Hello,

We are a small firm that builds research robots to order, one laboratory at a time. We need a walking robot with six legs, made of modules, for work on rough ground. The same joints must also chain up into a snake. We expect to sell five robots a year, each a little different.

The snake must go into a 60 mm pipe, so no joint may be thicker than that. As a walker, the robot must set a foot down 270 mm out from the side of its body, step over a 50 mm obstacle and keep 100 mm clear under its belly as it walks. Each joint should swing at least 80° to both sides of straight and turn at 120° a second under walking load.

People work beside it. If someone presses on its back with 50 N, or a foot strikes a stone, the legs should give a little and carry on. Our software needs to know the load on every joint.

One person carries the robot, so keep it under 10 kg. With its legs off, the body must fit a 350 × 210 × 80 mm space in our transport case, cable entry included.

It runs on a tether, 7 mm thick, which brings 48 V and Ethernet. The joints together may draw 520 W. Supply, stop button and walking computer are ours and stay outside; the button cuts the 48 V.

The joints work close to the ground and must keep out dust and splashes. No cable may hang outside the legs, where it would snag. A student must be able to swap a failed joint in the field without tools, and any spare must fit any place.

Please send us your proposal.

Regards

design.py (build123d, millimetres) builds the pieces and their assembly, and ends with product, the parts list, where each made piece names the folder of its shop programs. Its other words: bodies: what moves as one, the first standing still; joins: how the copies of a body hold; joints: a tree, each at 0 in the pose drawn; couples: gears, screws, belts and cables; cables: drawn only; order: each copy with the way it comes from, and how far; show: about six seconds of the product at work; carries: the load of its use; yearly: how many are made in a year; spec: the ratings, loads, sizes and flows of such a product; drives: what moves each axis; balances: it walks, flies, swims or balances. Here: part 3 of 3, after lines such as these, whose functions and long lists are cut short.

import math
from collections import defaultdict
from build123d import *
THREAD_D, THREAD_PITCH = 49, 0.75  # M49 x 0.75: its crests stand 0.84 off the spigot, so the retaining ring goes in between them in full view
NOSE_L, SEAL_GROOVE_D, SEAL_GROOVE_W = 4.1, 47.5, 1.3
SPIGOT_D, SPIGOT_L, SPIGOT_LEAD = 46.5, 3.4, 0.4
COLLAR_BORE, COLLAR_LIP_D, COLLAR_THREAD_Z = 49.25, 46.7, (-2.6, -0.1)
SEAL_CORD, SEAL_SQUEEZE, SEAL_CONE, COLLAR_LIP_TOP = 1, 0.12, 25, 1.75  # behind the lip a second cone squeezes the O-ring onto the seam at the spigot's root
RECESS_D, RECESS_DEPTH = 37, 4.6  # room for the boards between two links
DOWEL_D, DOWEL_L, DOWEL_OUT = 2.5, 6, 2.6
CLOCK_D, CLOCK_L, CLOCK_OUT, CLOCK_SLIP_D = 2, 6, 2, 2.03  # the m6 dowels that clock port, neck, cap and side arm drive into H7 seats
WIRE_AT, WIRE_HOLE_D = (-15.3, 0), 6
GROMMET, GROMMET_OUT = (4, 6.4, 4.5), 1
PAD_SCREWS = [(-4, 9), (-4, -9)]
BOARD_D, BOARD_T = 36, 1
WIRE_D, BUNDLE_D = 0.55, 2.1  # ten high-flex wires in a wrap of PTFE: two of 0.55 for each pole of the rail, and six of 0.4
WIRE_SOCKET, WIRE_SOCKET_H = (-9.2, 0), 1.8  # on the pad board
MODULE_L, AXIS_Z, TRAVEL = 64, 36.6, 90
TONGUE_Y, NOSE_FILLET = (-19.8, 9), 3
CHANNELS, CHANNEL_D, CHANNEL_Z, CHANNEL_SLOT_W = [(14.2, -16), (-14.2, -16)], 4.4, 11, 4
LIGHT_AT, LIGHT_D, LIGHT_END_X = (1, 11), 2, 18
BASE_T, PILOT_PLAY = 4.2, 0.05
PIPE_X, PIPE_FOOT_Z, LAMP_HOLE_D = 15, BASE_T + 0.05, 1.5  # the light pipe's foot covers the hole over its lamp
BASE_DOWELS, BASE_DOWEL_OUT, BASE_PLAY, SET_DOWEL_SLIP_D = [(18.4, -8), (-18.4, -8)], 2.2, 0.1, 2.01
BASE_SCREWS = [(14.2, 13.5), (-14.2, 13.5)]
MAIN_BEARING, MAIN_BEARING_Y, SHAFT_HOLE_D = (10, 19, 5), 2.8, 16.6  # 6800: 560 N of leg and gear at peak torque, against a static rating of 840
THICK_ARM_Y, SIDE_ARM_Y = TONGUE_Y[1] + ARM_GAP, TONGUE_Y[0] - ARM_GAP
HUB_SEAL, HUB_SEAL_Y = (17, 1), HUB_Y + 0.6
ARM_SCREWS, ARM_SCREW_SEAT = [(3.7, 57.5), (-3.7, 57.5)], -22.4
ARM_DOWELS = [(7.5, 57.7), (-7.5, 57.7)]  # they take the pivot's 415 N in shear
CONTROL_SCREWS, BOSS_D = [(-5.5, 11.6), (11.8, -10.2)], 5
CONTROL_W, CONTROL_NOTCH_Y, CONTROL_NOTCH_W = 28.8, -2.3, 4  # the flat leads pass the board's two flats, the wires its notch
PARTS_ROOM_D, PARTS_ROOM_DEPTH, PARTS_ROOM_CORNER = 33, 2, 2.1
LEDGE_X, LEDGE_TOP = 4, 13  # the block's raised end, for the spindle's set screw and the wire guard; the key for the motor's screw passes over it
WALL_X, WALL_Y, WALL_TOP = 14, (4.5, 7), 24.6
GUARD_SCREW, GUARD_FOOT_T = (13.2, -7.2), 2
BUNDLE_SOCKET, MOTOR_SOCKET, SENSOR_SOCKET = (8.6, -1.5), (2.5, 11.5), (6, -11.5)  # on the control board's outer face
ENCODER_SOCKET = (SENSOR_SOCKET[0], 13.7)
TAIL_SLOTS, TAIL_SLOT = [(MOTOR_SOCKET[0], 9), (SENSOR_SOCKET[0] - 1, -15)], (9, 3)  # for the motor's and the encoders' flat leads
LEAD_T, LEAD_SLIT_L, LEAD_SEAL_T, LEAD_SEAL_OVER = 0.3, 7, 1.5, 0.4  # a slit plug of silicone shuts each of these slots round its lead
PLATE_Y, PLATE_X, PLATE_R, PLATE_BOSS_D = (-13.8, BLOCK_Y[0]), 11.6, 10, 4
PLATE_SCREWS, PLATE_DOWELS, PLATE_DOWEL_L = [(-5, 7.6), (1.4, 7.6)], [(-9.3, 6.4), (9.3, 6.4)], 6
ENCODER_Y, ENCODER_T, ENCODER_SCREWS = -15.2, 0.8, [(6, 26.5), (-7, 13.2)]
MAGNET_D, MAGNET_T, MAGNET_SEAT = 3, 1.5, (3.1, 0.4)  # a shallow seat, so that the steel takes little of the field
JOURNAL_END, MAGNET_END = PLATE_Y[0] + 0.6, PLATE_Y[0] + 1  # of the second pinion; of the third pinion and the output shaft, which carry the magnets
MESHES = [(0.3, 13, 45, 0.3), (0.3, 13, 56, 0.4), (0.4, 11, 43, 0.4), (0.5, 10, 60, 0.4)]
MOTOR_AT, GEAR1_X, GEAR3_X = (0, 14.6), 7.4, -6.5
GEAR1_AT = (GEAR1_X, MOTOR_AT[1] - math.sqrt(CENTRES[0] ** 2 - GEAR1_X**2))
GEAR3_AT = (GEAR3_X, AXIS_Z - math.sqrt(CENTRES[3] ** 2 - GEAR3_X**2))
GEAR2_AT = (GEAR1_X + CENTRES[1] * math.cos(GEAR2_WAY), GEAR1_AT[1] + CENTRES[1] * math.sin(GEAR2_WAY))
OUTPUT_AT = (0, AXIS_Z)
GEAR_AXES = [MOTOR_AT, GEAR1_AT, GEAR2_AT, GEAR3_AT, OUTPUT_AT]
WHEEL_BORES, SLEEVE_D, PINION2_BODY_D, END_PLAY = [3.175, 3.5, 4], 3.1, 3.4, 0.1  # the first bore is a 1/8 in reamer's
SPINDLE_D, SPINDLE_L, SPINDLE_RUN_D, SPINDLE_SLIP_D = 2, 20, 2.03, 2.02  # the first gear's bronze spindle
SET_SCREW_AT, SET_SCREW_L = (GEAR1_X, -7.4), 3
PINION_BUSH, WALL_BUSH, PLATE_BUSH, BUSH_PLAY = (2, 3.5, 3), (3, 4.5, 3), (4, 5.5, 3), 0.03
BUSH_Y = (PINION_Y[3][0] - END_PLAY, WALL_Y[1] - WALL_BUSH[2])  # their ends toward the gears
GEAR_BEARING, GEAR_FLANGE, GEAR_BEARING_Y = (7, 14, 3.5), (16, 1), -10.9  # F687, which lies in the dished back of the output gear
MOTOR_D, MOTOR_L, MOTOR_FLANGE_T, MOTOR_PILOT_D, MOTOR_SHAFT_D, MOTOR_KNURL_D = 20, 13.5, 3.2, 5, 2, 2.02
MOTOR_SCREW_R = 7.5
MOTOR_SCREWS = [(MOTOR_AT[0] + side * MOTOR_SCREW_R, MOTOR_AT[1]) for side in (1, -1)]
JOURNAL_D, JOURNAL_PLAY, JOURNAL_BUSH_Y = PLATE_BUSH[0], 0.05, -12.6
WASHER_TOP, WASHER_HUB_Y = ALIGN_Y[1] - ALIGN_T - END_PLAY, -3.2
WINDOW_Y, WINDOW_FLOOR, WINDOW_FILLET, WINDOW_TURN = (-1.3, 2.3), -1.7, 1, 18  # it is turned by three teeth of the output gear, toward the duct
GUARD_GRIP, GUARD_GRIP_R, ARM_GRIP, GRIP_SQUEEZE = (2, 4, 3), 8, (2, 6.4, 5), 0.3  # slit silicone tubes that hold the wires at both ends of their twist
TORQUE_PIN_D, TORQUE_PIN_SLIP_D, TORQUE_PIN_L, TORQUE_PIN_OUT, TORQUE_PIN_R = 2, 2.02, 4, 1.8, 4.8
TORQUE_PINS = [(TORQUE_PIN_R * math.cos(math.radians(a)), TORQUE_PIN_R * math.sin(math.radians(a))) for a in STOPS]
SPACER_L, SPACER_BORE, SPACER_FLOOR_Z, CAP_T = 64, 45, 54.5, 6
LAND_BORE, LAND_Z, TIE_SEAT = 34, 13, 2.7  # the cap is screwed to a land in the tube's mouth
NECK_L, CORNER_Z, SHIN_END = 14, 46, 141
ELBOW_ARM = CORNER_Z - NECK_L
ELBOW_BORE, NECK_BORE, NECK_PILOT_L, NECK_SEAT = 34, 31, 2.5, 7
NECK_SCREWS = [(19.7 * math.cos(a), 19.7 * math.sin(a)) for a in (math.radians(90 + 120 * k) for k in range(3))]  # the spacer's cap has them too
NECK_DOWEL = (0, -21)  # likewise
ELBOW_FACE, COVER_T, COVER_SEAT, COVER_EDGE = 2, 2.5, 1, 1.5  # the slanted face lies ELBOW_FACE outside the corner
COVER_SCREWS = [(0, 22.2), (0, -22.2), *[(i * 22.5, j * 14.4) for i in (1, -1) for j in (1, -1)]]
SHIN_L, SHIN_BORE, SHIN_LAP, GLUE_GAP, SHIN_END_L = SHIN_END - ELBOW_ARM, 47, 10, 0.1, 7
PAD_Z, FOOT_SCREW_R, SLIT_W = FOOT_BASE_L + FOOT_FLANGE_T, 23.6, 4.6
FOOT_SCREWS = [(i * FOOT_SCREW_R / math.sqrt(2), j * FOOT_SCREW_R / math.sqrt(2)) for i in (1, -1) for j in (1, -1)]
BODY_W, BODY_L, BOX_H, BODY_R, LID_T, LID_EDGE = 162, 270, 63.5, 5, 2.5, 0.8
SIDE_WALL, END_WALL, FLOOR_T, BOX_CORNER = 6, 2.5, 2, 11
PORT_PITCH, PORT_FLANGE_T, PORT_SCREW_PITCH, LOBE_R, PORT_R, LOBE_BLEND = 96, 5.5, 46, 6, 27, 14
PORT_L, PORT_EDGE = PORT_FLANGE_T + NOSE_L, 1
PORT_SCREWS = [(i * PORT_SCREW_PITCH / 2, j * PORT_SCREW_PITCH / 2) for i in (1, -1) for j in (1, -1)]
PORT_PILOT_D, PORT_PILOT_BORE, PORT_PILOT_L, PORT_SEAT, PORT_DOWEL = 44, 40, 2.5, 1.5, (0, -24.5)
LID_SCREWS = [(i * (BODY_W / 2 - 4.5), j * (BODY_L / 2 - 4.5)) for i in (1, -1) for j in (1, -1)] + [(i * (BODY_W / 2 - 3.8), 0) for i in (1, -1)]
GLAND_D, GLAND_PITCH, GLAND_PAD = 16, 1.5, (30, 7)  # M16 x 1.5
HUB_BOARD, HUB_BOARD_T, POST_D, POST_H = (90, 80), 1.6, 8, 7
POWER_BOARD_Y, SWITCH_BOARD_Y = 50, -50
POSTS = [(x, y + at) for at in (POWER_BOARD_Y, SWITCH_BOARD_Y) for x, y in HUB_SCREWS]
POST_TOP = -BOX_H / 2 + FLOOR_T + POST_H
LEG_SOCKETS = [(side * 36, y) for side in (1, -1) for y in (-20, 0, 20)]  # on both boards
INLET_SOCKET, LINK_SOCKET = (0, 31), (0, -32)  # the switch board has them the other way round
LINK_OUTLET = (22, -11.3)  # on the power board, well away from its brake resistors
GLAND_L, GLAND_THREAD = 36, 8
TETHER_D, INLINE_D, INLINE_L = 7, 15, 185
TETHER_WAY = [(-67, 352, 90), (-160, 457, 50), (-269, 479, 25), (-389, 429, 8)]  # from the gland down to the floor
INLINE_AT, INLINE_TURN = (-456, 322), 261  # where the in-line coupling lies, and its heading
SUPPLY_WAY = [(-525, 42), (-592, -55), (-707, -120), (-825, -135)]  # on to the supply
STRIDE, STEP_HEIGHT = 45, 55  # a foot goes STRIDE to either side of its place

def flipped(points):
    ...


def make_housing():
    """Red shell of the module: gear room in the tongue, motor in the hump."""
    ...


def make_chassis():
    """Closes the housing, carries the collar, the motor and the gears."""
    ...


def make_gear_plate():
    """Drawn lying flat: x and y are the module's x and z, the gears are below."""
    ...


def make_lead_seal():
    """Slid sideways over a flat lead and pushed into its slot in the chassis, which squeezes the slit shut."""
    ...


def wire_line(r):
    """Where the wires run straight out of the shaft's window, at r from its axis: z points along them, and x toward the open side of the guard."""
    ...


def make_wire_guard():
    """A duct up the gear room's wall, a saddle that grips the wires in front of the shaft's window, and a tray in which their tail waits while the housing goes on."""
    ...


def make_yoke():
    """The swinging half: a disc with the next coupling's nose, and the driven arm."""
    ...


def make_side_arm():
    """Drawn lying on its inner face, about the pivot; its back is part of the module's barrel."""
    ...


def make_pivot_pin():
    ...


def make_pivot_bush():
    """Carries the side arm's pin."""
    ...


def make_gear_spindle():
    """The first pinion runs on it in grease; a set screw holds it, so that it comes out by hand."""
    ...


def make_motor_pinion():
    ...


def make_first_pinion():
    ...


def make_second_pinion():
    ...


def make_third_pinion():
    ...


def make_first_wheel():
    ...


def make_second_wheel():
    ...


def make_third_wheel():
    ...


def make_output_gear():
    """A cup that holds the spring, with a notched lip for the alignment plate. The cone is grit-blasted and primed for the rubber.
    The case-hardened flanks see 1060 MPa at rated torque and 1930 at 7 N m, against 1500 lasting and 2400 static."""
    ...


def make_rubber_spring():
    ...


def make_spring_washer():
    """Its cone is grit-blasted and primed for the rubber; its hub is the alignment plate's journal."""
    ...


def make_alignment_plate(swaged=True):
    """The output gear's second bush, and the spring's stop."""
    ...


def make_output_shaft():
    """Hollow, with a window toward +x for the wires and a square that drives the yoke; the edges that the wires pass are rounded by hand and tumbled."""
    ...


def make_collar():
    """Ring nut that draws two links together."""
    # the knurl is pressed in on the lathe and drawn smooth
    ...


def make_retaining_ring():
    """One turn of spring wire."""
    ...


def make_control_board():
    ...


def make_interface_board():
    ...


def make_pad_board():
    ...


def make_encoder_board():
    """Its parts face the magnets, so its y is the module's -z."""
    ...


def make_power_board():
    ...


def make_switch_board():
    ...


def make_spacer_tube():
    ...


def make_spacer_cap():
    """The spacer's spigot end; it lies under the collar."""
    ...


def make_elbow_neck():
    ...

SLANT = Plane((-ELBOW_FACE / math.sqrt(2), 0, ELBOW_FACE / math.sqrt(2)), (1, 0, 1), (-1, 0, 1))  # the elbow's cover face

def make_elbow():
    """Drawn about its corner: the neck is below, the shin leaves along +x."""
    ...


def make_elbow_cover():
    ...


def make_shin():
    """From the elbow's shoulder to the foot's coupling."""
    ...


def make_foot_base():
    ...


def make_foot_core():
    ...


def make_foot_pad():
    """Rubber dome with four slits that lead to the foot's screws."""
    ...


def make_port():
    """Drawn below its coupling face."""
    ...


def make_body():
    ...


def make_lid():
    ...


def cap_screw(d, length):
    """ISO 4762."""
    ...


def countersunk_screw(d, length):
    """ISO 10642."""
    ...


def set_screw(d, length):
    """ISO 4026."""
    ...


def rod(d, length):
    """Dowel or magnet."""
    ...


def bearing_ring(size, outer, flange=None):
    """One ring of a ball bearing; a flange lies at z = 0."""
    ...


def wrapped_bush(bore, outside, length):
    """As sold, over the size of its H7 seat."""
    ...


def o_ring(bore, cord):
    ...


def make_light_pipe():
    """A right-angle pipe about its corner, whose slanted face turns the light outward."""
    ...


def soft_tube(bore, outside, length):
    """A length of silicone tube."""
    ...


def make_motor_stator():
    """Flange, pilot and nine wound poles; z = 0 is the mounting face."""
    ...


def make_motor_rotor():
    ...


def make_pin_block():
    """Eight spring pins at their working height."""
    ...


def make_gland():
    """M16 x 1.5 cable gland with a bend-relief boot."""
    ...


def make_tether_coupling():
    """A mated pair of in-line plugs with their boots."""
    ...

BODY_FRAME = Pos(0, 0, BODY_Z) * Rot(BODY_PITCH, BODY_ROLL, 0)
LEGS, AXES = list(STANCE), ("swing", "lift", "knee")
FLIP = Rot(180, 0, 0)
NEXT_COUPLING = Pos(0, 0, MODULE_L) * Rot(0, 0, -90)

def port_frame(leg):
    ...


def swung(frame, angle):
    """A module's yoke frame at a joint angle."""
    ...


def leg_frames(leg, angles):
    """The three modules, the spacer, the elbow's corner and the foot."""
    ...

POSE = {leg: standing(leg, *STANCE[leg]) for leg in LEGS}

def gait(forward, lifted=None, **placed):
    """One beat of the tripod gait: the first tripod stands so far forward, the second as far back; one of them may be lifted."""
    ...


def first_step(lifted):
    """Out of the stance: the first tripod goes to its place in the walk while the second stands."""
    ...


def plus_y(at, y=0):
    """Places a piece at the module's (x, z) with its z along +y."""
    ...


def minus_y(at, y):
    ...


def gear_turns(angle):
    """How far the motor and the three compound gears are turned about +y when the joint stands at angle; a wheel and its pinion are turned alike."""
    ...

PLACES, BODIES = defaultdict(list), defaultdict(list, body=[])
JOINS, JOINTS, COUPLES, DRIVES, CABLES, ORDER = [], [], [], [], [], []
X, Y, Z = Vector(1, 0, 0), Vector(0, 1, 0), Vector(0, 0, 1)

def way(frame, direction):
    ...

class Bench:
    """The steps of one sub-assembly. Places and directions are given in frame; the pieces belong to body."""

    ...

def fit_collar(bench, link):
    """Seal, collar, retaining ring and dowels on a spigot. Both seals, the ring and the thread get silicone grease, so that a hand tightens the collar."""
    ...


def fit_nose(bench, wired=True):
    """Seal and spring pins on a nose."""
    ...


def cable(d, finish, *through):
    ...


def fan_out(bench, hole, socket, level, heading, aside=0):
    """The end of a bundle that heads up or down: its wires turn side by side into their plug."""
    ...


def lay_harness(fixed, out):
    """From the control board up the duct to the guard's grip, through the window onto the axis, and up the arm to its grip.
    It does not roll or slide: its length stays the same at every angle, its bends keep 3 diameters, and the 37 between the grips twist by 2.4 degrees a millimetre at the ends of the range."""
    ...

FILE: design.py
def build_module(name, frame, angle, base, output):
    """One joint module, built aside: base is the body that carries it, output the one that it swings."""
    fixed = Bench(frame, base)
    out = fixed.on(swung(frame, angle), output)
    turns = gear_turns(angle)
    movers = [f"{name} {part}" for part in ("rotor", "first gear", "second gear", "third gear")]
    spun = [plus_y(at) * Rot(0, 0, turn) for at, turn in zip(GEAR_AXES, turns)]
    toward = lambda a, b: Vector(b[0] - a[0], 0, b[1] - a[1]).normalized()

    # motor
    chassis = fixed.put("Chassis")
    for piece, at in (("Pinion bush", GEAR2_AT), ("Wall bush", GEAR3_AT)):
        fixed.put(piece, [plus_y(at, BUSH_Y[1])], -Y, 20, (chassis, "press"))
    fixed.put("Plate dowel", [plus_y(at, PLATE_Y[0] + 0.2) for at in PLATE_DOWELS], -Y, 15, (chassis, "press"))
    fixed.put("Plate dowel", [Pos(x, y, BASE_T + BASE_DOWEL_OUT - PLATE_DOWEL_L) for x, y in BASE_DOWELS], Z, 10, (chassis, "press"))
    motor = Bench(frame, movers[0])
    stator, rotor = motor.copy("Motor stator", plus_y(MOTOR_AT, WALL_Y[1]), base), motor.copy("Motor rotor", plus_y(MOTOR_AT, WALL_Y[1]))
    motor.step([stator, rotor])
    # the pinion is pressed on flush with the shaft's end, with the middle of the rotor's bell on the anvil, so that the motor's bearings take no force
    pinions, wheels = [motor.put("Motor pinion", [spun[0]], -Y, 6, (rotor, "press"))], []
    fixed.step(fixed.group(name + " motor", motor), Y, 25)
    fixed.path([fixed.copy("Motor screw", minus_y(at, WALL_Y[0])) for at in MOTOR_SCREWS], (-Y, 6), (Z, 15))

    # compound gears
    for k, which in enumerate(("First", "Second", "Third"), 1):
        gear = Bench(frame, movers[k])
        pinions.append(gear.put(which + " pinion", [spun[k]]))
        wheels.append(gear.put(which + " wheel", [spun[k]], Y, 12, (pinions[k], "press")))
        if k == 3:
            gear.put("Encoder magnet", [minus_y(GEAR3_AT, MAGNET_END + MAGNET_SEAT[1])], -Y, 4, (pinions[k], "glue"))
        group, apart = fixed.group(movers[k], gear), toward(MOTOR_AT, GEAR1_AT)
        if k == 1:
            fixed.path(group, (apart.rotate(Axis.Y, -18), 0.7), (apart.cross(Y), 28))
            fixed.put("Gear spindle", [plus_y(GEAR1_AT, WALL_Y[1] - END_PLAY - SPINDLE_L)], -Y, 25)
            fixed.put("Set screw", [Pos(*SET_SCREW_AT, GEAR1_AT[1] + SPINDLE_D / 2 + SET_SCREW_L)], Z, 8)
        elif k == 2:
            fixed.path(group, (-Y, PINION_BUSH[2]), (Z, 20))
        else:
            fixed.step(group, -Y, 25)

    # The harness comes finished and tested, with all three plugs. Its two small ones go up through the slot in the floor; it is laid into the open side
    # of the duct and gripped in the saddle at its mark, and its tail is coiled in the tray.
    guard = fixed.put("Wire guard", source=Z, travel=28)
    fixed.put("Short screw", [Pos(*GUARD_SCREW, LEDGE_TOP + GUARD_FOOT_T)], Z, 45)
    fixed.put("Guard grip", [wire_line(GUARD_GRIP_R)], Plane(wire_line(GUARD_GRIP_R)).x_dir, 6, (guard, "press"))

    spring, axis = Bench(out.frame, output), [plus_y(OUTPUT_AT) * Rot(0, 0, WINDOW_TURN)]
    wheels.append(spring.put("Output gear", axis))
    rubber = spring.put("Rubber spring", axis, Y, 8, (wheels[3], "overmould"))
    washer = spring.put("Spring washer", axis, Y, 8)
    JOINS.append([rubber, washer, "overmould"])
    spring.put("Plate bush", [plus_y(OUTPUT_AT, JOURNAL_BUSH_Y)], -Y, 6, (wheels[3], "press"))
    spring.put("Torque pin", [axis[0] * Pos(x, y, WASHER_HUB_Y + TORQUE_PIN_OUT - TORQUE_PIN_L) for x, y in TORQUE_PINS], Y, 6, (washer, "press"))
    spring.put("Alignment plate", axis, Y, 6, (wheels[3], "stake"))

    # gear plate, which brings the output gear in its bearing, and encoders; no press is made in the gearbox
    cover = Bench(frame, base)
    gear_plate = cover.put("Gear plate", [minus_y((0, 0), PLATE_Y[1])])
    for piece, at in (("Pinion bush", GEAR2_AT), ("Plate bush", GEAR3_AT)):
        cover.put(piece, [minus_y(at, BUSH_Y[0])], Y, 6, (gear_plate, "press"))
    JOINS.append([cover.bearing("Gear bearing", minus_y(OUTPUT_AT, GEAR_BEARING_Y), (base, output), Y, 6)[0], gear_plate, "press"])
    cover.step(cover.group(name + " spring", spring), Y, 8)
    fixed.step(fixed.group(name + " gear plate", cover), -Y, 18)
    fixed.put("Short screw", [minus_y(at, PLATE_Y[0]) for at in PLATE_SCREWS], -Y, 18)
    fixed.put("Encoder board", [plus_y((0, 0), ENCODER_Y - ENCODER_T)], -Y, 10)
    fixed.put("Encoder screw", [minus_y(at, ENCODER_Y - ENCODER_T) for at in ENCODER_SCREWS], -Y, 12)
    fixed.put("Lead seal", [Pos(x, y, BASE_T - LEAD_SEAL_T) for x, y in TAIL_SLOTS], -Z, 8, (chassis, "press"))

    # housing
    shell = Bench(frame, base)
    housing = shell.put("Housing")
    for side in (1, -1):
        pipe = shell.copy("Light pipe", Pos(side * PIPE_X, *LIGHT_AT) * Rot(0, 0, 90 - side * 90))
        shell.path([pipe], (-side * X, 3), (-Z, 12))
        JOINS.append([pipe, housing, "glue"])
    shell.put("Pivot bush", [plus_y(OUTPUT_AT, TONGUE_Y[0])], -Y, 10, (housing, "press"))
    fixed.step(fixed.group(name + " shell", shell), Z, 55)
    fixed.put("Housing screw", [Pos(x, y, CHANNEL_Z) for x, y in CHANNELS], Z, 55)
    fixed.put("Short screw", [Pos(x, y, 2.1) * FLIP for x, y in BASE_SCREWS], -Z, 12)

    # Shaft, bearing and yoke are pressed together on the bench, with a fork in the shaft's window. The harness's tail is taken out through the bearing's seat,
    # and its plugs go into the window, along the bore and up the arm. Shaft and yoke then slide in, straight, with the wires in the flange's notch,
    # and the side arm locks them. With the arm off they come out again by hand, and the harness with its plugs on.
    spindle = Bench(out.frame, output)
    shaft = spindle.put("Output shaft", axis)
    spindle.put("Encoder magnet", [minus_y(OUTPUT_AT, MAGNET_END + MAGNET_SEAT[1])], -Y, 4, (shaft, "glue"))
    JOINS.append([spindle.bearing("Main bearing", plus_y(OUTPUT_AT, MAIN_BEARING_Y), (base, output), Y, 15)[1], shaft, "press"])
    fork = Bench(out.frame, output)
    yoke = fork.put("Yoke")
    fork.put("Hub seal", [plus_y(OUTPUT_AT, HUB_SEAL_Y)], -Y, 5)
    fork.dowels(minus_y((0, 0), SIDE_ARM_Y), ARM_DOWELS, -Y, yoke)
    spindle.step(spindle.group(name + " yoke", fork), Y, 10)
    JOINS.append([yoke, shaft, "press"])
    fixed.step(fixed.group(name + " shaft", spindle), Y, 55)
    arm = Bench(out.frame, output)
    side_arm = arm.put("Side arm", [minus_y(OUTPUT_AT, SIDE_ARM_Y)])
    arm.put("Pivot pin", [minus_y(OUTPUT_AT, SIDE_ARM_Y)], Y, 8, (side_arm, "press"))
    out.step(out.group(name + " side arm", arm), -Y, 12)
    out.put("Short screw", [minus_y(at, ARM_SCREW_SEAT) for at in ARM_SCREWS], -Y, 12)

    # both ends
    out.put("Arm grip", [Pos(0, -WIRE_AT[0], MODULE_L - RECESS_DEPTH - ARM_GRIP[2])], Z, 12, (yoke, "press"))
    fit_nose(out.on(out.frame * NEXT_COUPLING))
    fixed.put("Control board", [Pos(0, 0, -BOARD_T)], -Z, 10)
    fixed.put("Board screw", [Pos(x, y, -BOARD_T) * FLIP for x, y in CONTROL_SCREWS], -Z, 10)
    fit_collar(fixed, chassis)

    # motion
    fixed.joint(name, output, OUTPUT_AT, range=[round(-TRAVEL - angle, 2), round(TRAVEL - angle, 2)])
    for k in (3, 2, 1, 0):
        fixed.joint(movers[k], movers[k], GEAR_AXES[k])
        COUPLES.append({"follows": movers[k], "drive": (movers + [name])[k + 1], "ratio": -MESHES[k][2] / MESHES[k][1], "between": [pinions[k], wheels[k]]})
    DRIVES.append({"joint": name, "by": [stator, rotor], "rated": 2.1, "peak": 7, "speed": 198, "brake": False})

    lay_harness(fixed, out)
    # the flat leads come round the board's flats to their sockets
    round_board = lambda x, y, side: [fixed.via((x, side * (CONTROL_W / 2 + 0.8), -0.6), -Z), fixed.via((x, side * (CONTROL_W / 2 - 0.2), -1.6), -side * Y), fixed.via((x, y + side * 1.5, -1.6), -side * Y)]
    (mx, my), under = TAIL_SLOTS[0], PARTS_ROOM_DEPTH - 0.3
    cable(LEAD_T, "amber plastic", fixed.via((mx, my, MOTOR_AT[1] - MOTOR_D / 2 + 0.4), -Z), fixed.via((mx, my, under + 1), -Z), fixed.via((mx, my + 1, under), Y),
          fixed.via((mx, CONTROL_W / 2 - 0.2, under), Y), fixed.via((mx, CONTROL_W / 2 + 0.8, under - 1), -Z), *round_board(*MOTOR_SOCKET, 1))
    cable(LEAD_T, "white plastic", fixed.via((ENCODER_SOCKET[0], ENCODER_Y + 0.5, ENCODER_SOCKET[1] - 1.6), -Z),
          *[fixed.via((ENCODER_SOCKET[0], TAIL_SLOTS[1][1], z), -Z) for z in (BASE_T, BASE_T - LEAD_SEAL_T)], *round_board(*SENSOR_SOCKET, -1))
    return fixed


def build_spacer(frame, body):
    spacer = Bench(frame, body)
    inlet, outlet = spacer.on(frame * Rot(0, 0, -90)), spacer.on(frame * Pos(0, 0, SPACER_L))
    tube = spacer.put("Spacer tube")
    spacer.put("Grommet", [Pos(*WIRE_AT, SPACER_FLOOR_Z - GROMMET_OUT)], Z, 12, (tube, "press"))
    inlet.dowels(Pos(0, 0, CAP_T) * FLIP, flipped([NECK_DOWEL]), -Z, tube)
    cap = inlet.put("Spacer cap", source=-Z, travel=8)
    inlet.put("Tie screw", [Pos(x, y, TIE_SEAT) * FLIP for x, y in NECK_SCREWS], -Z, 14)
    fan_out(inlet, WIRE_AT, WIRE_SOCKET, WIRE_SOCKET_H / 2, -1)
    inlet.put("Pad board", [Pos(0, 0, -BOARD_T)], -Z, 8)
    inlet.put("Board screw", [Pos(x, y, -BOARD_T) * FLIP for x, y in PAD_SCREWS], -Z, 10)
    fit_nose(outlet)
    fit_collar(inlet, cap)
    cable(BUNDLE_D, "black plastic", inlet.via((*WIRE_AT, WIRE_SOCKET_H), Z), inlet.via((*WIRE_AT, LAND_Z), Z), outlet.via((*WIRE_AT, SPACER_FLOOR_Z - SPACER_L - 1), Z), outlet.via((*WIRE_AT, -RECESS_DEPTH), Z))
    return spacer

def build_shin(corner, body):
    link = Bench(corner, body)
    inlet, face = link.on(corner * Pos(0, 0, -CORNER_Z) * Rot(0, 0, -90)), link.on(corner * Location(SLANT))
    elbow = link.put("Elbow")
    inlet.dowels(Pos(0, 0, NECK_L) * FLIP, flipped([NECK_DOWEL]), -Z, elbow)
    neck = inlet.put("Elbow neck", source=-Z, travel=8)
    inlet.put("Neck screw", [Pos(x, y, NECK_SEAT) * FLIP for x, y in NECK_SCREWS], -Z, 22)
    link.put("Shin", [Pos(ELBOW_ARM, 0, 0) * Rot(0, 90, 0)], X, 15, (elbow, "glue"))
    face.put("Elbow cover", source=Z, travel=8)
    face.put("Cover screw", [Pos(x, y, COVER_SEAT) for x, y in COVER_SCREWS], Z, 10)
    fit_nose(link.on(corner * Pos(SHIN_END, 0, 0) * Rot(0, 90, 0)), wired=False)
    fit_collar(inlet, neck)
    return link


def build_foot(frame, body):
    foot = Bench(frame, body)
    base = foot.put("Foot base")
    core = foot.put("Foot core", source=Z, travel=8)
    foot.put("Foot pad", source=Z, travel=28, join=(core, "glue"))
    foot.put("Cover screw", [Pos(x, y, PAD_Z) for x, y in FOOT_SCREWS], Z, 36)
    fit_collar(foot, base)
    return foot


def build_body():
    box = Bench(BODY_FRAME, "body", ORDER)
    shell = box.put("Body")
    top = POST_TOP + HUB_BOARD_T
    box.put("Power board", [Pos(0, POWER_BOARD_Y, POST_TOP)], Z, BOX_H)
    box.put("Switch board", [Pos(0, SWITCH_BOARD_Y, POST_TOP)], Z, BOX_H)
    box.put("Post screw", [Pos(x, y, top) for x, y in POSTS], Z, BOX_H + 5)
    box.put("Gland", [Pos(0, BODY_L / 2, 0) * Rot(-90, 0, 0)], Y, 12)
    for leg, (x, y) in zip(LEGS, LEG_SOCKETS):
        port = box.on(port_frame(leg))
        port.dowels(Pos(0, 0, -PORT_L), [PORT_DOWEL], Z, shell)
        flange = port.put("Port", source=Z, travel=8)
        port.put("Grommet", [Pos(*WIRE_AT, -PORT_L - GROMMET_OUT)], -Z, 12, (flange, "press"))
        port.put("Port screw", [Pos(u, v, PORT_SEAT - PORT_L) for u, v in PORT_SCREWS], Z, 15)
        fit_nose(port)
        for d, finish, board, up in ((1.6, "red plastic", POWER_BOARD_Y, -1), (1.4, "blue plastic", SWITCH_BOARD_Y, 1)):
            lane = 4 + 7 * (LEGS.index(leg) % 3) + 2 * up
            cable(d, finish, port.via((WIRE_AT[0], up, -RECESS_DEPTH), -Z), port.via((WIRE_AT[0], up, -PORT_L - SIDE_WALL - 2), -Z),
                  box.via((math.copysign(52, x), (LEGS.index(leg) % 3 - 1) * PORT_PITCH / 2 + (board + y) / 2 - math.copysign(7, x), lane), (-x, board + y - (LEGS.index(leg) % 3 - 1) * PORT_PITCH, 0)),
                  box.via((x, board + y, top + 7), -Z))
    cable(1.6, "red plastic", box.via((LINK_OUTLET[0], POWER_BOARD_Y + LINK_OUTLET[1], top + 7), Z), box.via((LINK_OUTLET[0] / 2, 10, top + 32), (-LINK_OUTLET[0], -POWER_BOARD_Y, 0)), box.via((0, SWITCH_BOARD_Y - LINK_SOCKET[1], top + 7), -Z))
    inside = BODY_L / 2 - GLAND_THREAD
    cable(4, "red plastic", box.via((0, inside, -1.2), -Y), box.via((0, POWER_BOARD_Y + INLET_SOCKET[1] + 6, top + 4), -Y))
    cable(2, "blue plastic", box.via((0, inside, 2), -Y), box.via((0, 0, 18), -Y), box.via((0, SWITCH_BOARD_Y - INLET_SOCKET[1] + 22, 14), -Y), box.via((0, SWITCH_BOARD_Y - INLET_SOCKET[1], top + 7), -Z))
    box.put("Lid", [Pos(0, 0, BOX_H / 2)], Z, 8)
    box.put("Lid screw", [Pos(x, y, BOX_H / 2 + LID_T) for x, y in LID_SCREWS], Z, 12)
    return box


def build_leg(leg):
    """Outward from the port; each link is pushed onto its dowels and its collar is turned on by hand."""
    hip, lift, knee, spacer, corner, foot = leg_frames(leg, POSE[leg])
    bodies = ["body", leg + " hip", leg + " thigh", leg + " shin"]
    links = [(f"{leg} {axis} module", build_module(f"{leg} {axis}", frame, POSE[leg][k], bodies[k], bodies[k + 1])) for k, (axis, frame) in enumerate(zip(AXES, (hip, lift, knee)))]
    links.insert(2, (leg + " spacer", build_spacer(spacer, bodies[2])))
    links += [(leg + " elbow link", build_shin(corner, bodies[3])), (leg + " foot", build_foot(foot, bodies[3]))]
    for name, link in links:
        main = Bench(link.frame, link.body, ORDER)
        main.step(main.group(name, link), Z, 10)


def lay_tether():
    """From the gland to the in-line coupling on the floor, and on toward the supply."""
    coupling = Bench(Pos(*INLINE_AT, INLINE_D / 2) * Rot(0, 0, INLINE_TURN), "body", ORDER)
    coupling.put("Tether coupling", [Rot(0, 90, 0)], Z, 20)
    gland = Bench(BODY_FRAME, "body").via((0, BODY_L / 2 + GLAND_L, 0), Y)
    floor = [(x, y, TETHER_D / 2) for x, y in SUPPLY_WAY]
    for first, middle, last in ((gland, TETHER_WAY, coupling.via((0, 0, 0), X)), (coupling.via((INLINE_L, 0, 0), X), floor[:-1], ["body", list(floor[-1]), [-1, 0, 0]])):
        row = [first[1], *middle, last[1]]
        cable(TETHER_D, "#c8e65a plastic", first, *[["body", list(at), way(Pos(), Vector(*b) - Vector(*a))] for a, at, b in zip(row, middle, row[2:])], last)


build_body()
for leg in LEGS:
    build_leg(leg)
lay_tether()
STEPS = [gait(0, 1), gait(-STRIDE), gait(0, 0), gait(STRIDE)]

if __name__ == "__main__":
    copies = lambda shape, piece: [shape.moved(place) for place in PLACES[piece]]
    assembly = Compound(children=[
        *copies(make_body(), "Body"),  # Body
        *copies(make_lid(), "Lid"),  # Lid
        *copies(make_port(), "Port"),  # Port
        *copies(make_power_board(), "Power board"),  # Power board
        *copies(make_switch_board(), "Switch board"),  # Switch board
        *copies(make_gland(), "Gland"),  # Gland
        *copies(make_tether_coupling(), "Tether coupling"),  # Tether coupling
        *copies(make_housing(), "Housing"),  # Housing
        *copies(make_chassis(), "Chassis"),  # Chassis
        *copies(make_gear_plate(), "Gear plate"),  # Gear plate
        *copies(make_wire_guard(), "Wire guard"),  # Wire guard
        *copies(make_lead_seal(), "Lead seal"),  # Lead seal
        *copies(make_yoke(), "Yoke"),  # Yoke
        *copies(make_side_arm(), "Side arm"),  # Side arm
        *copies(make_pivot_pin(), "Pivot pin"),  # Pivot pin
        *copies(make_pivot_bush(), "Pivot bush"),  # Pivot bush
        *copies(make_motor_stator(), "Motor stator"),  # Motor stator
        *copies(make_motor_rotor(), "Motor rotor"),  # Motor rotor
        *copies(make_motor_pinion(), "Motor pinion"),  # Motor pinion
        *copies(make_first_wheel(), "First wheel"),  # First wheel
        *copies(make_first_pinion(), "First pinion"),  # First pinion
        *copies(make_second_wheel(), "Second wheel"),  # Second wheel
        *copies(make_second_pinion(), "Second pinion"),  # Second pinion
        *copies(make_third_wheel(), "Third wheel"),  # Third wheel
        *copies(make_third_pinion(), "Third pinion"),  # Third pinion
        *copies(make_output_gear(), "Output gear"),  # Output gear
        *copies(make_rubber_spring(), "Rubber spring"),  # Rubber spring
        *copies(make_spring_washer(), "Spring washer"),  # Spring washer
        *copies(make_alignment_plate(), "Alignment plate"),  # Alignment plate
        *copies(make_output_shaft(), "Output shaft"),  # Output shaft
        *copies(make_control_board(), "Control board"),  # Control board
        *copies(make_encoder_board(), "Encoder board"),  # Encoder board
        *copies(make_interface_board(), "Interface board"),  # Interface board
        *copies(make_pad_board(), "Pad board"),  # Pad board
        *copies(make_pin_block(), "Spring pin block"),  # Spring pin block
        *copies(make_collar(), "Collar"),  # Collar
        *copies(make_retaining_ring(), "Retaining ring"),  # Retaining ring
        *copies(make_spacer_tube(), "Spacer tube"),  # Spacer tube
        *copies(make_spacer_cap(), "Spacer cap"),  # Spacer cap
        *copies(make_elbow_neck(), "Elbow neck"),  # Elbow neck
        *copies(make_elbow(), "Elbow"),  # Elbow
        *copies(make_elbow_cover(), "Elbow cover"),  # Elbow cover
        *copies(make_shin(), "Shin"),  # Shin
        *copies(make_foot_base(), "Foot base"),  # Foot base
        *copies(make_foot_core(), "Foot core"),  # Foot core
        *copies(make_foot_pad(), "Foot pad"),  # Foot pad
        *copies(bearing_ring(MAIN_BEARING, True), "Main bearing outer ring"),  # Main bearing outer ring
        *copies(bearing_ring(MAIN_BEARING, False), "Main bearing inner ring"),  # Main bearing inner ring
        *copies(bearing_ring(GEAR_BEARING, True, GEAR_FLANGE), "Gear bearing outer ring"),  # Gear bearing outer ring
        *copies(bearing_ring(GEAR_BEARING, False), "Gear bearing inner ring"),  # Gear bearing inner ring
        *copies(wrapped_bush(*PINION_BUSH), "Pinion bush"),  # Pinion bush
        *copies(wrapped_bush(*WALL_BUSH), "Wall bush"),  # Wall bush
        *copies(wrapped_bush(*PLATE_BUSH), "Plate bush"),  # Plate bush
        *copies(o_ring(SPIGOT_D, SEAL_CORD), "Collar seal"),  # Collar seal
        *copies(o_ring(SEAL_GROOVE_D, SEAL_CORD), "Nose seal"),  # Nose seal
        *copies(o_ring(*HUB_SEAL), "Hub seal"),  # Hub seal
        *copies(soft_tube(*GROMMET), "Grommet"),  # Grommet
        *copies(soft_tube(*GUARD_GRIP), "Guard grip"),  # Guard grip
        *copies(soft_tube(*ARM_GRIP), "Arm grip"),  # Arm grip
        *copies(rod(CLOCK_D, CLOCK_L), "Clocking dowel"),  # Clocking dowel
        *copies(rod(DOWEL_D, DOWEL_L), "Coupling dowel"),  # Coupling dowel
        *copies(make_gear_spindle(), "Gear spindle"),  # Gear spindle
        *copies(rod(SPINDLE_D, PLATE_DOWEL_L), "Plate dowel"),  # Plate dowel
        *copies(rod(TORQUE_PIN_D, TORQUE_PIN_L), "Torque pin"),  # Torque pin
        *copies(rod(MAGNET_D, MAGNET_T), "Encoder magnet"),  # Encoder magnet
        *copies(make_light_pipe(), "Light pipe"),  # Light pipe
        *copies(cap_screw(1.6, 3), "Encoder screw"),  # Encoder screw
        *copies(cap_screw(2, 4), "Board screw"),  # Board screw
        *copies(cap_screw(2, 5), "Cover screw"),  # Cover screw
        *copies(cap_screw(2, 6), "Short screw"),  # Short screw
        *copies(cap_screw(2, 10), "Housing screw"),  # Housing screw
        *copies(cap_screw(2.5, 12), "Neck screw"),  # Neck screw
        *copies(cap_screw(3, 6), "Post screw"),  # Post screw
        *copies(cap_screw(2.5, 8), "Tie screw"),  # Tie screw
        *copies(set_screw(2, SET_SCREW_L), "Set screw"),  # Set screw
        *copies(cap_screw(4, 6), "Port screw"),  # Port screw
        *copies(countersunk_screw(2, 5), "Motor screw"),  # Motor screw
        *copies(countersunk_screw(2.5, 6), "Lid screw"),  # Lid screw
    ])


def made(piece, material, finish, **more):
    return piece, {"folder": piece.lower().replace(" ", "_"), "material": material, "finish": finish, **more}


def thread(male, d, pitch, start, end):
    return {"male": male, "d": d, "pitch": pitch, "from": list(start), "to": list(end)}


def nose_thread(z):
    return [thread(True, THREAD_D, THREAD_PITCH, (0, 0, z), (0, 0, z - NOSE_L + SEAL_GROOVE_W))]


def bearing_rings(piece, name, grams):
    return {f"{piece} {ring} ring": {"bought": name, "material": "bearing steel 100Cr6", "finish": "steel", "grams": round(grams * share, 2)} for ring, share in (("outer", 0.65), ("inner", 0.35))}


def plain_bush(bore, outside, length):
    return {"bought": f"steel-backed PTFE bush ISO 3547, {bore} x {outside} x {length}", "material": "bronze and PTFE on steel", "finish": "bronze", "grams": round(6e-3 * (outside**2 - bore**2) * length, 2)}


def hard_pin(d, length):
    return {"bought": f"hardened dowel pin ISO 8734, {d} m6 x {length}", "material": "bearing steel 100Cr6", "finish": "steel", "grams": round(6.2e-3 * d**2 * length, 2)}


HARD, SOFT, STEEL, BRASS, BRONZE = "aluminium 7075-T6", "aluminium 6061-T6", "alloy steel 42CrMo4", "brass C360", "phosphor bronze"
CASE_STEEL = "case-hardening steel 16MnCr5"
RED, SILVER = "#9c1420 anodised aluminium", "anodised aluminium"
# Wound for 38 mN m/A and 53 ohm. Through the train, at 78%, it gives 2.1 N m at 0.2 A and 160 deg/s, 7 N m at 0.68 A, and 198 deg/s running light.
MOTOR = "flat brushless motor 20 mm, 48 V, 0.7 A peak, 9300 rpm at rated load and 12000 without, with Hall sensors and a 10k NTC in the winding"

product = {
    "name": "Snake Monster modular hexapod",
    "yearly": 5,
    "pieces": {
        **dict([
            made("Body", SOFT, "aluminium"), made("Lid", SOFT, "aluminium"), made("Port", SOFT, SILVER, threads=nose_thread(0)),
            made("Housing", HARD, RED), made("Chassis", HARD, RED), made("Gear plate", HARD, "aluminium"), made("Wire guard", "PA12", "white plastic"),
            made("Yoke", HARD, RED, threads=nose_thread(MODULE_L)), made("Side arm", HARD, RED), made("Pivot pin", "stainless steel 303", "stainless steel"),
            made("Pivot bush", BRONZE, "bronze"), made("Gear spindle", BRONZE, "bronze"), made("Retaining ring", "stainless spring steel 301", "stainless steel", flexible=True),
            made("Motor pinion", STEEL, "steel"), made("First pinion", STEEL, "steel"), made("Second pinion", STEEL, "steel"), made("Third pinion", CASE_STEEL, "steel"),
            made("First wheel", BRASS, "brass"), made("Second wheel", STEEL, "steel"), made("Third wheel", STEEL, "steel"),
            made("Output gear", CASE_STEEL, "steel"), made("Rubber spring", "rubber NR", "black rubber"), made("Spring washer", STEEL, "steel"),
            made("Alignment plate", BRONZE, "bronze", set=True), made("Output shaft", STEEL, "steel"), made("Lead seal", "silicone", "black rubber"),
            made("Collar", HARD, "#222224 anodised aluminium", threads=[thread(False, THREAD_D, THREAD_PITCH, (0, 0, COLLAR_THREAD_Z[0]), (0, 0, COLLAR_THREAD_Z[1]))]),
            made("Spacer tube", SOFT, SILVER, threads=nose_thread(SPACER_L)), made("Spacer cap", SOFT, SILVER),
            made("Elbow neck", SOFT, SILVER), made("Elbow", SOFT, SILVER), made("Elbow cover", SOFT, SILVER), made("Shin", SOFT, SILVER, threads=nose_thread(SHIN_L)),
            made("Foot base", SOFT, SILVER), made("Foot core", SOFT, SILVER), made("Foot pad", "rubber NR", "black rubber"),
            *[made(board + " board", "FR4", "green plastic") for board in ("Control", "Encoder", "Interface", "Pad", "Power", "Switch")],
        ]),
        "Motor stator": {"bought": MOTOR, "material": "steel", "finish": "copper", "grams": 12,
                         "threads": [thread(False, 2, 0.4, (x, 0, 0), (x, 0, MOTOR_FLANGE_T)) for x in (MOTOR_SCREW_R, -MOTOR_SCREW_R)]},
        "Motor rotor": {"bought": MOTOR, "material": "steel", "finish": "steel", "grams": 10},
        **bearing_rings("Main bearing", "ball bearing 6800, 10 x 19 x 5", 5), **bearing_rings("Gear bearing", "flanged ball bearing F687, 7 x 14 x 3.5", 2.4),
        "Pinion bush": plain_bush(*PINION_BUSH), "Wall bush": plain_bush(*WALL_BUSH), "Plate bush": plain_bush(*PLATE_BUSH),
        "Spring pin block": {"bought": "spring pin connector 2 x 4, 2.54 mm pitch, 3 A a pin, 1 mm stroke", "material": "brass", "finish": "gold", "grams": 0.4},
        "Grommet": {"bought": "silicone tube 6.4 x 4", "material": "silicone", "finish": "black rubber", "grams": 0.1},
        # the grips are slit along one side, and are laid round the finished harness; the slit is left out
        "Guard grip": {"bought": "silicone tube 4 x 2", "material": "silicone", "finish": "black rubber", "grams": 0.03},
        "Arm grip": {"bought": "silicone tube 6.4 x 2", "material": "silicone", "finish": "black rubber", "grams": 0.17},
        "Light pipe": {"bought": "right-angle light pipe 2 mm", "material": "PC", "finish": "clear", "grams": 0.05},
        "Gland": {"bought": "cable gland M16 x 1.5 with bend relief", "material": "PA6", "finish": "black plastic", "grams": 9, "threads": [thread(True, GLAND_D, GLAND_PITCH, (0, 0, 0), (0, 0, -GLAND_THREAD))]},
        "Tether coupling": {"bought": "sealed in-line plug and socket, 48 V 12 A and Ethernet", "material": "PA6", "finish": "#d8283c plastic", "grams": 45},
        "Collar seal": {"bought": "ORING 46.5x1"}, "Nose seal": {"bought": "ORING 47.5x1"}, "Hub seal": {"bought": "ORING 17x1"},
        "Encoder magnet": {"bought": "MAGNET 3x1.5"},
        "Coupling dowel": {"bought": "ISO2338 2.5x6"}, "Clocking dowel": {"bought": "ISO2338 2x6"}, "Plate dowel": hard_pin(SPINDLE_D, PLATE_DOWEL_L), "Torque pin": hard_pin(TORQUE_PIN_D, TORQUE_PIN_L),
        # Cap screws are class 12.9, and every screw is set with medium thread locker.
        "Encoder screw": {"bought": "ISO4762 M1.6x3"}, "Board screw": {"bought": "ISO4762 M2x4"}, "Cover screw": {"bought": "ISO4762 M2x5", "finish": "blackened steel"},
        "Short screw": {"bought": "ISO4762 M2x6", "finish": "blackened steel"},
        # these two pass through sealed walls and are ordered as sealing screws; the O-ring under their heads is left out
        "Housing screw": {"bought": "ISO4762 M2x10", "finish": "blackened steel"}, "Neck screw": {"bought": "ISO4762 M2.5x12"},
        "Post screw": {"bought": "ISO4762 M3x6"}, "Tie screw": {"bought": "ISO4762 M2.5x8"}, "Set screw": {"bought": "ISO4026 M2x3"},
        "Port screw": {"bought": "ISO4762 M4x6", "finish": "blackened steel"}, "Motor screw": {"bought": "ISO10642 M2x5"}, "Lid screw": {"bought": "ISO10642 M2.5x6", "finish": "stainless steel"},
    },
    "bodies": dict(BODIES),
    "joins": JOINS,
    "joints": JOINTS,
    "couples": COUPLES,
    "drives": DRIVES,
    "balances": True,
    "carries": [{"on": ["Lid-1"], "newtons": 50}],  # a hand's push, which the legs sense and give way to
    # Rails. 48 V, 10.8 A at most, comes down the tether from the outside supply, whose latching stop button cuts it and so all 18 drives.
    # The power board fuses it at 15 A, burns what the motors feed back in a 200 W brake chopper from 52.8 V, which has a slow 630 mA fuse of its own,
    # clamps surges, fuses it again into six 48 V leg rails of 1.8 A, and makes 3.3 V, 1.4 A for the switch board (red link lead).
    # Each leg rail (red lead) and its Ethernet pairs (blue lead, from the switch board) end in two plugs beside the port's spring pins.
    # Each control board takes 48 V, 0.6 A from its pads, makes its own 5 V and 3.3 V, and hands rail and Ethernet on by the black bundle
    # through the hollow shaft to the next interface board; the spacer's bundle carries them from its pad board to the knee.
    # The rail has two wires and two contacts of 1.5 A for each pole, so the leg's 2 A fuse protects them.
    # Motor, Hall sensors and the winding's thermistor: the control board's bridge and controller, by the amber flat lead, with two 0.5 A ways a phase.
    # Both encoders (joint angle, spring wind-up): the controller's SPI, by the white flat lead. Inertial sensor and lights: on the control board.
    # The modules have no brakes and no fans; their heat leaves through the chassis and the housing.
    # Without the 48 V, switches on the control board that are closed when unpowered short the motor's windings, so that the body sinks slowly.
    # Gears, spindle, bushes, pivot and hub seal get a polyglycol grease, which leaves natural rubber as it is.
    # The chassis shuts the gear room off from the control board, and both boards of a module have a conformal coat.
    # Modules and couplings are sealed against splashes; the box, the spacers and the elbows are not.
    "cables": CABLES,
    "order": ORDER,
    "show": [
        {"move": first_step(0), "seconds": 0.6},
        {"move": first_step(None), "seconds": 0.35},
        *[{"move": beat, "seconds": 0.45} for beat in STEPS + STEPS[:3]],
        {"move": gait(0, 0, right_front=(-62, -45, -60)), "seconds": 0.9},
        {"move": gait(0, 0), "seconds": 0.9},
        {"move": gait(0), "seconds": 0.35},
    ],
    "spec": {"grams": 8700, "volts": 48, "watts": 520},
}
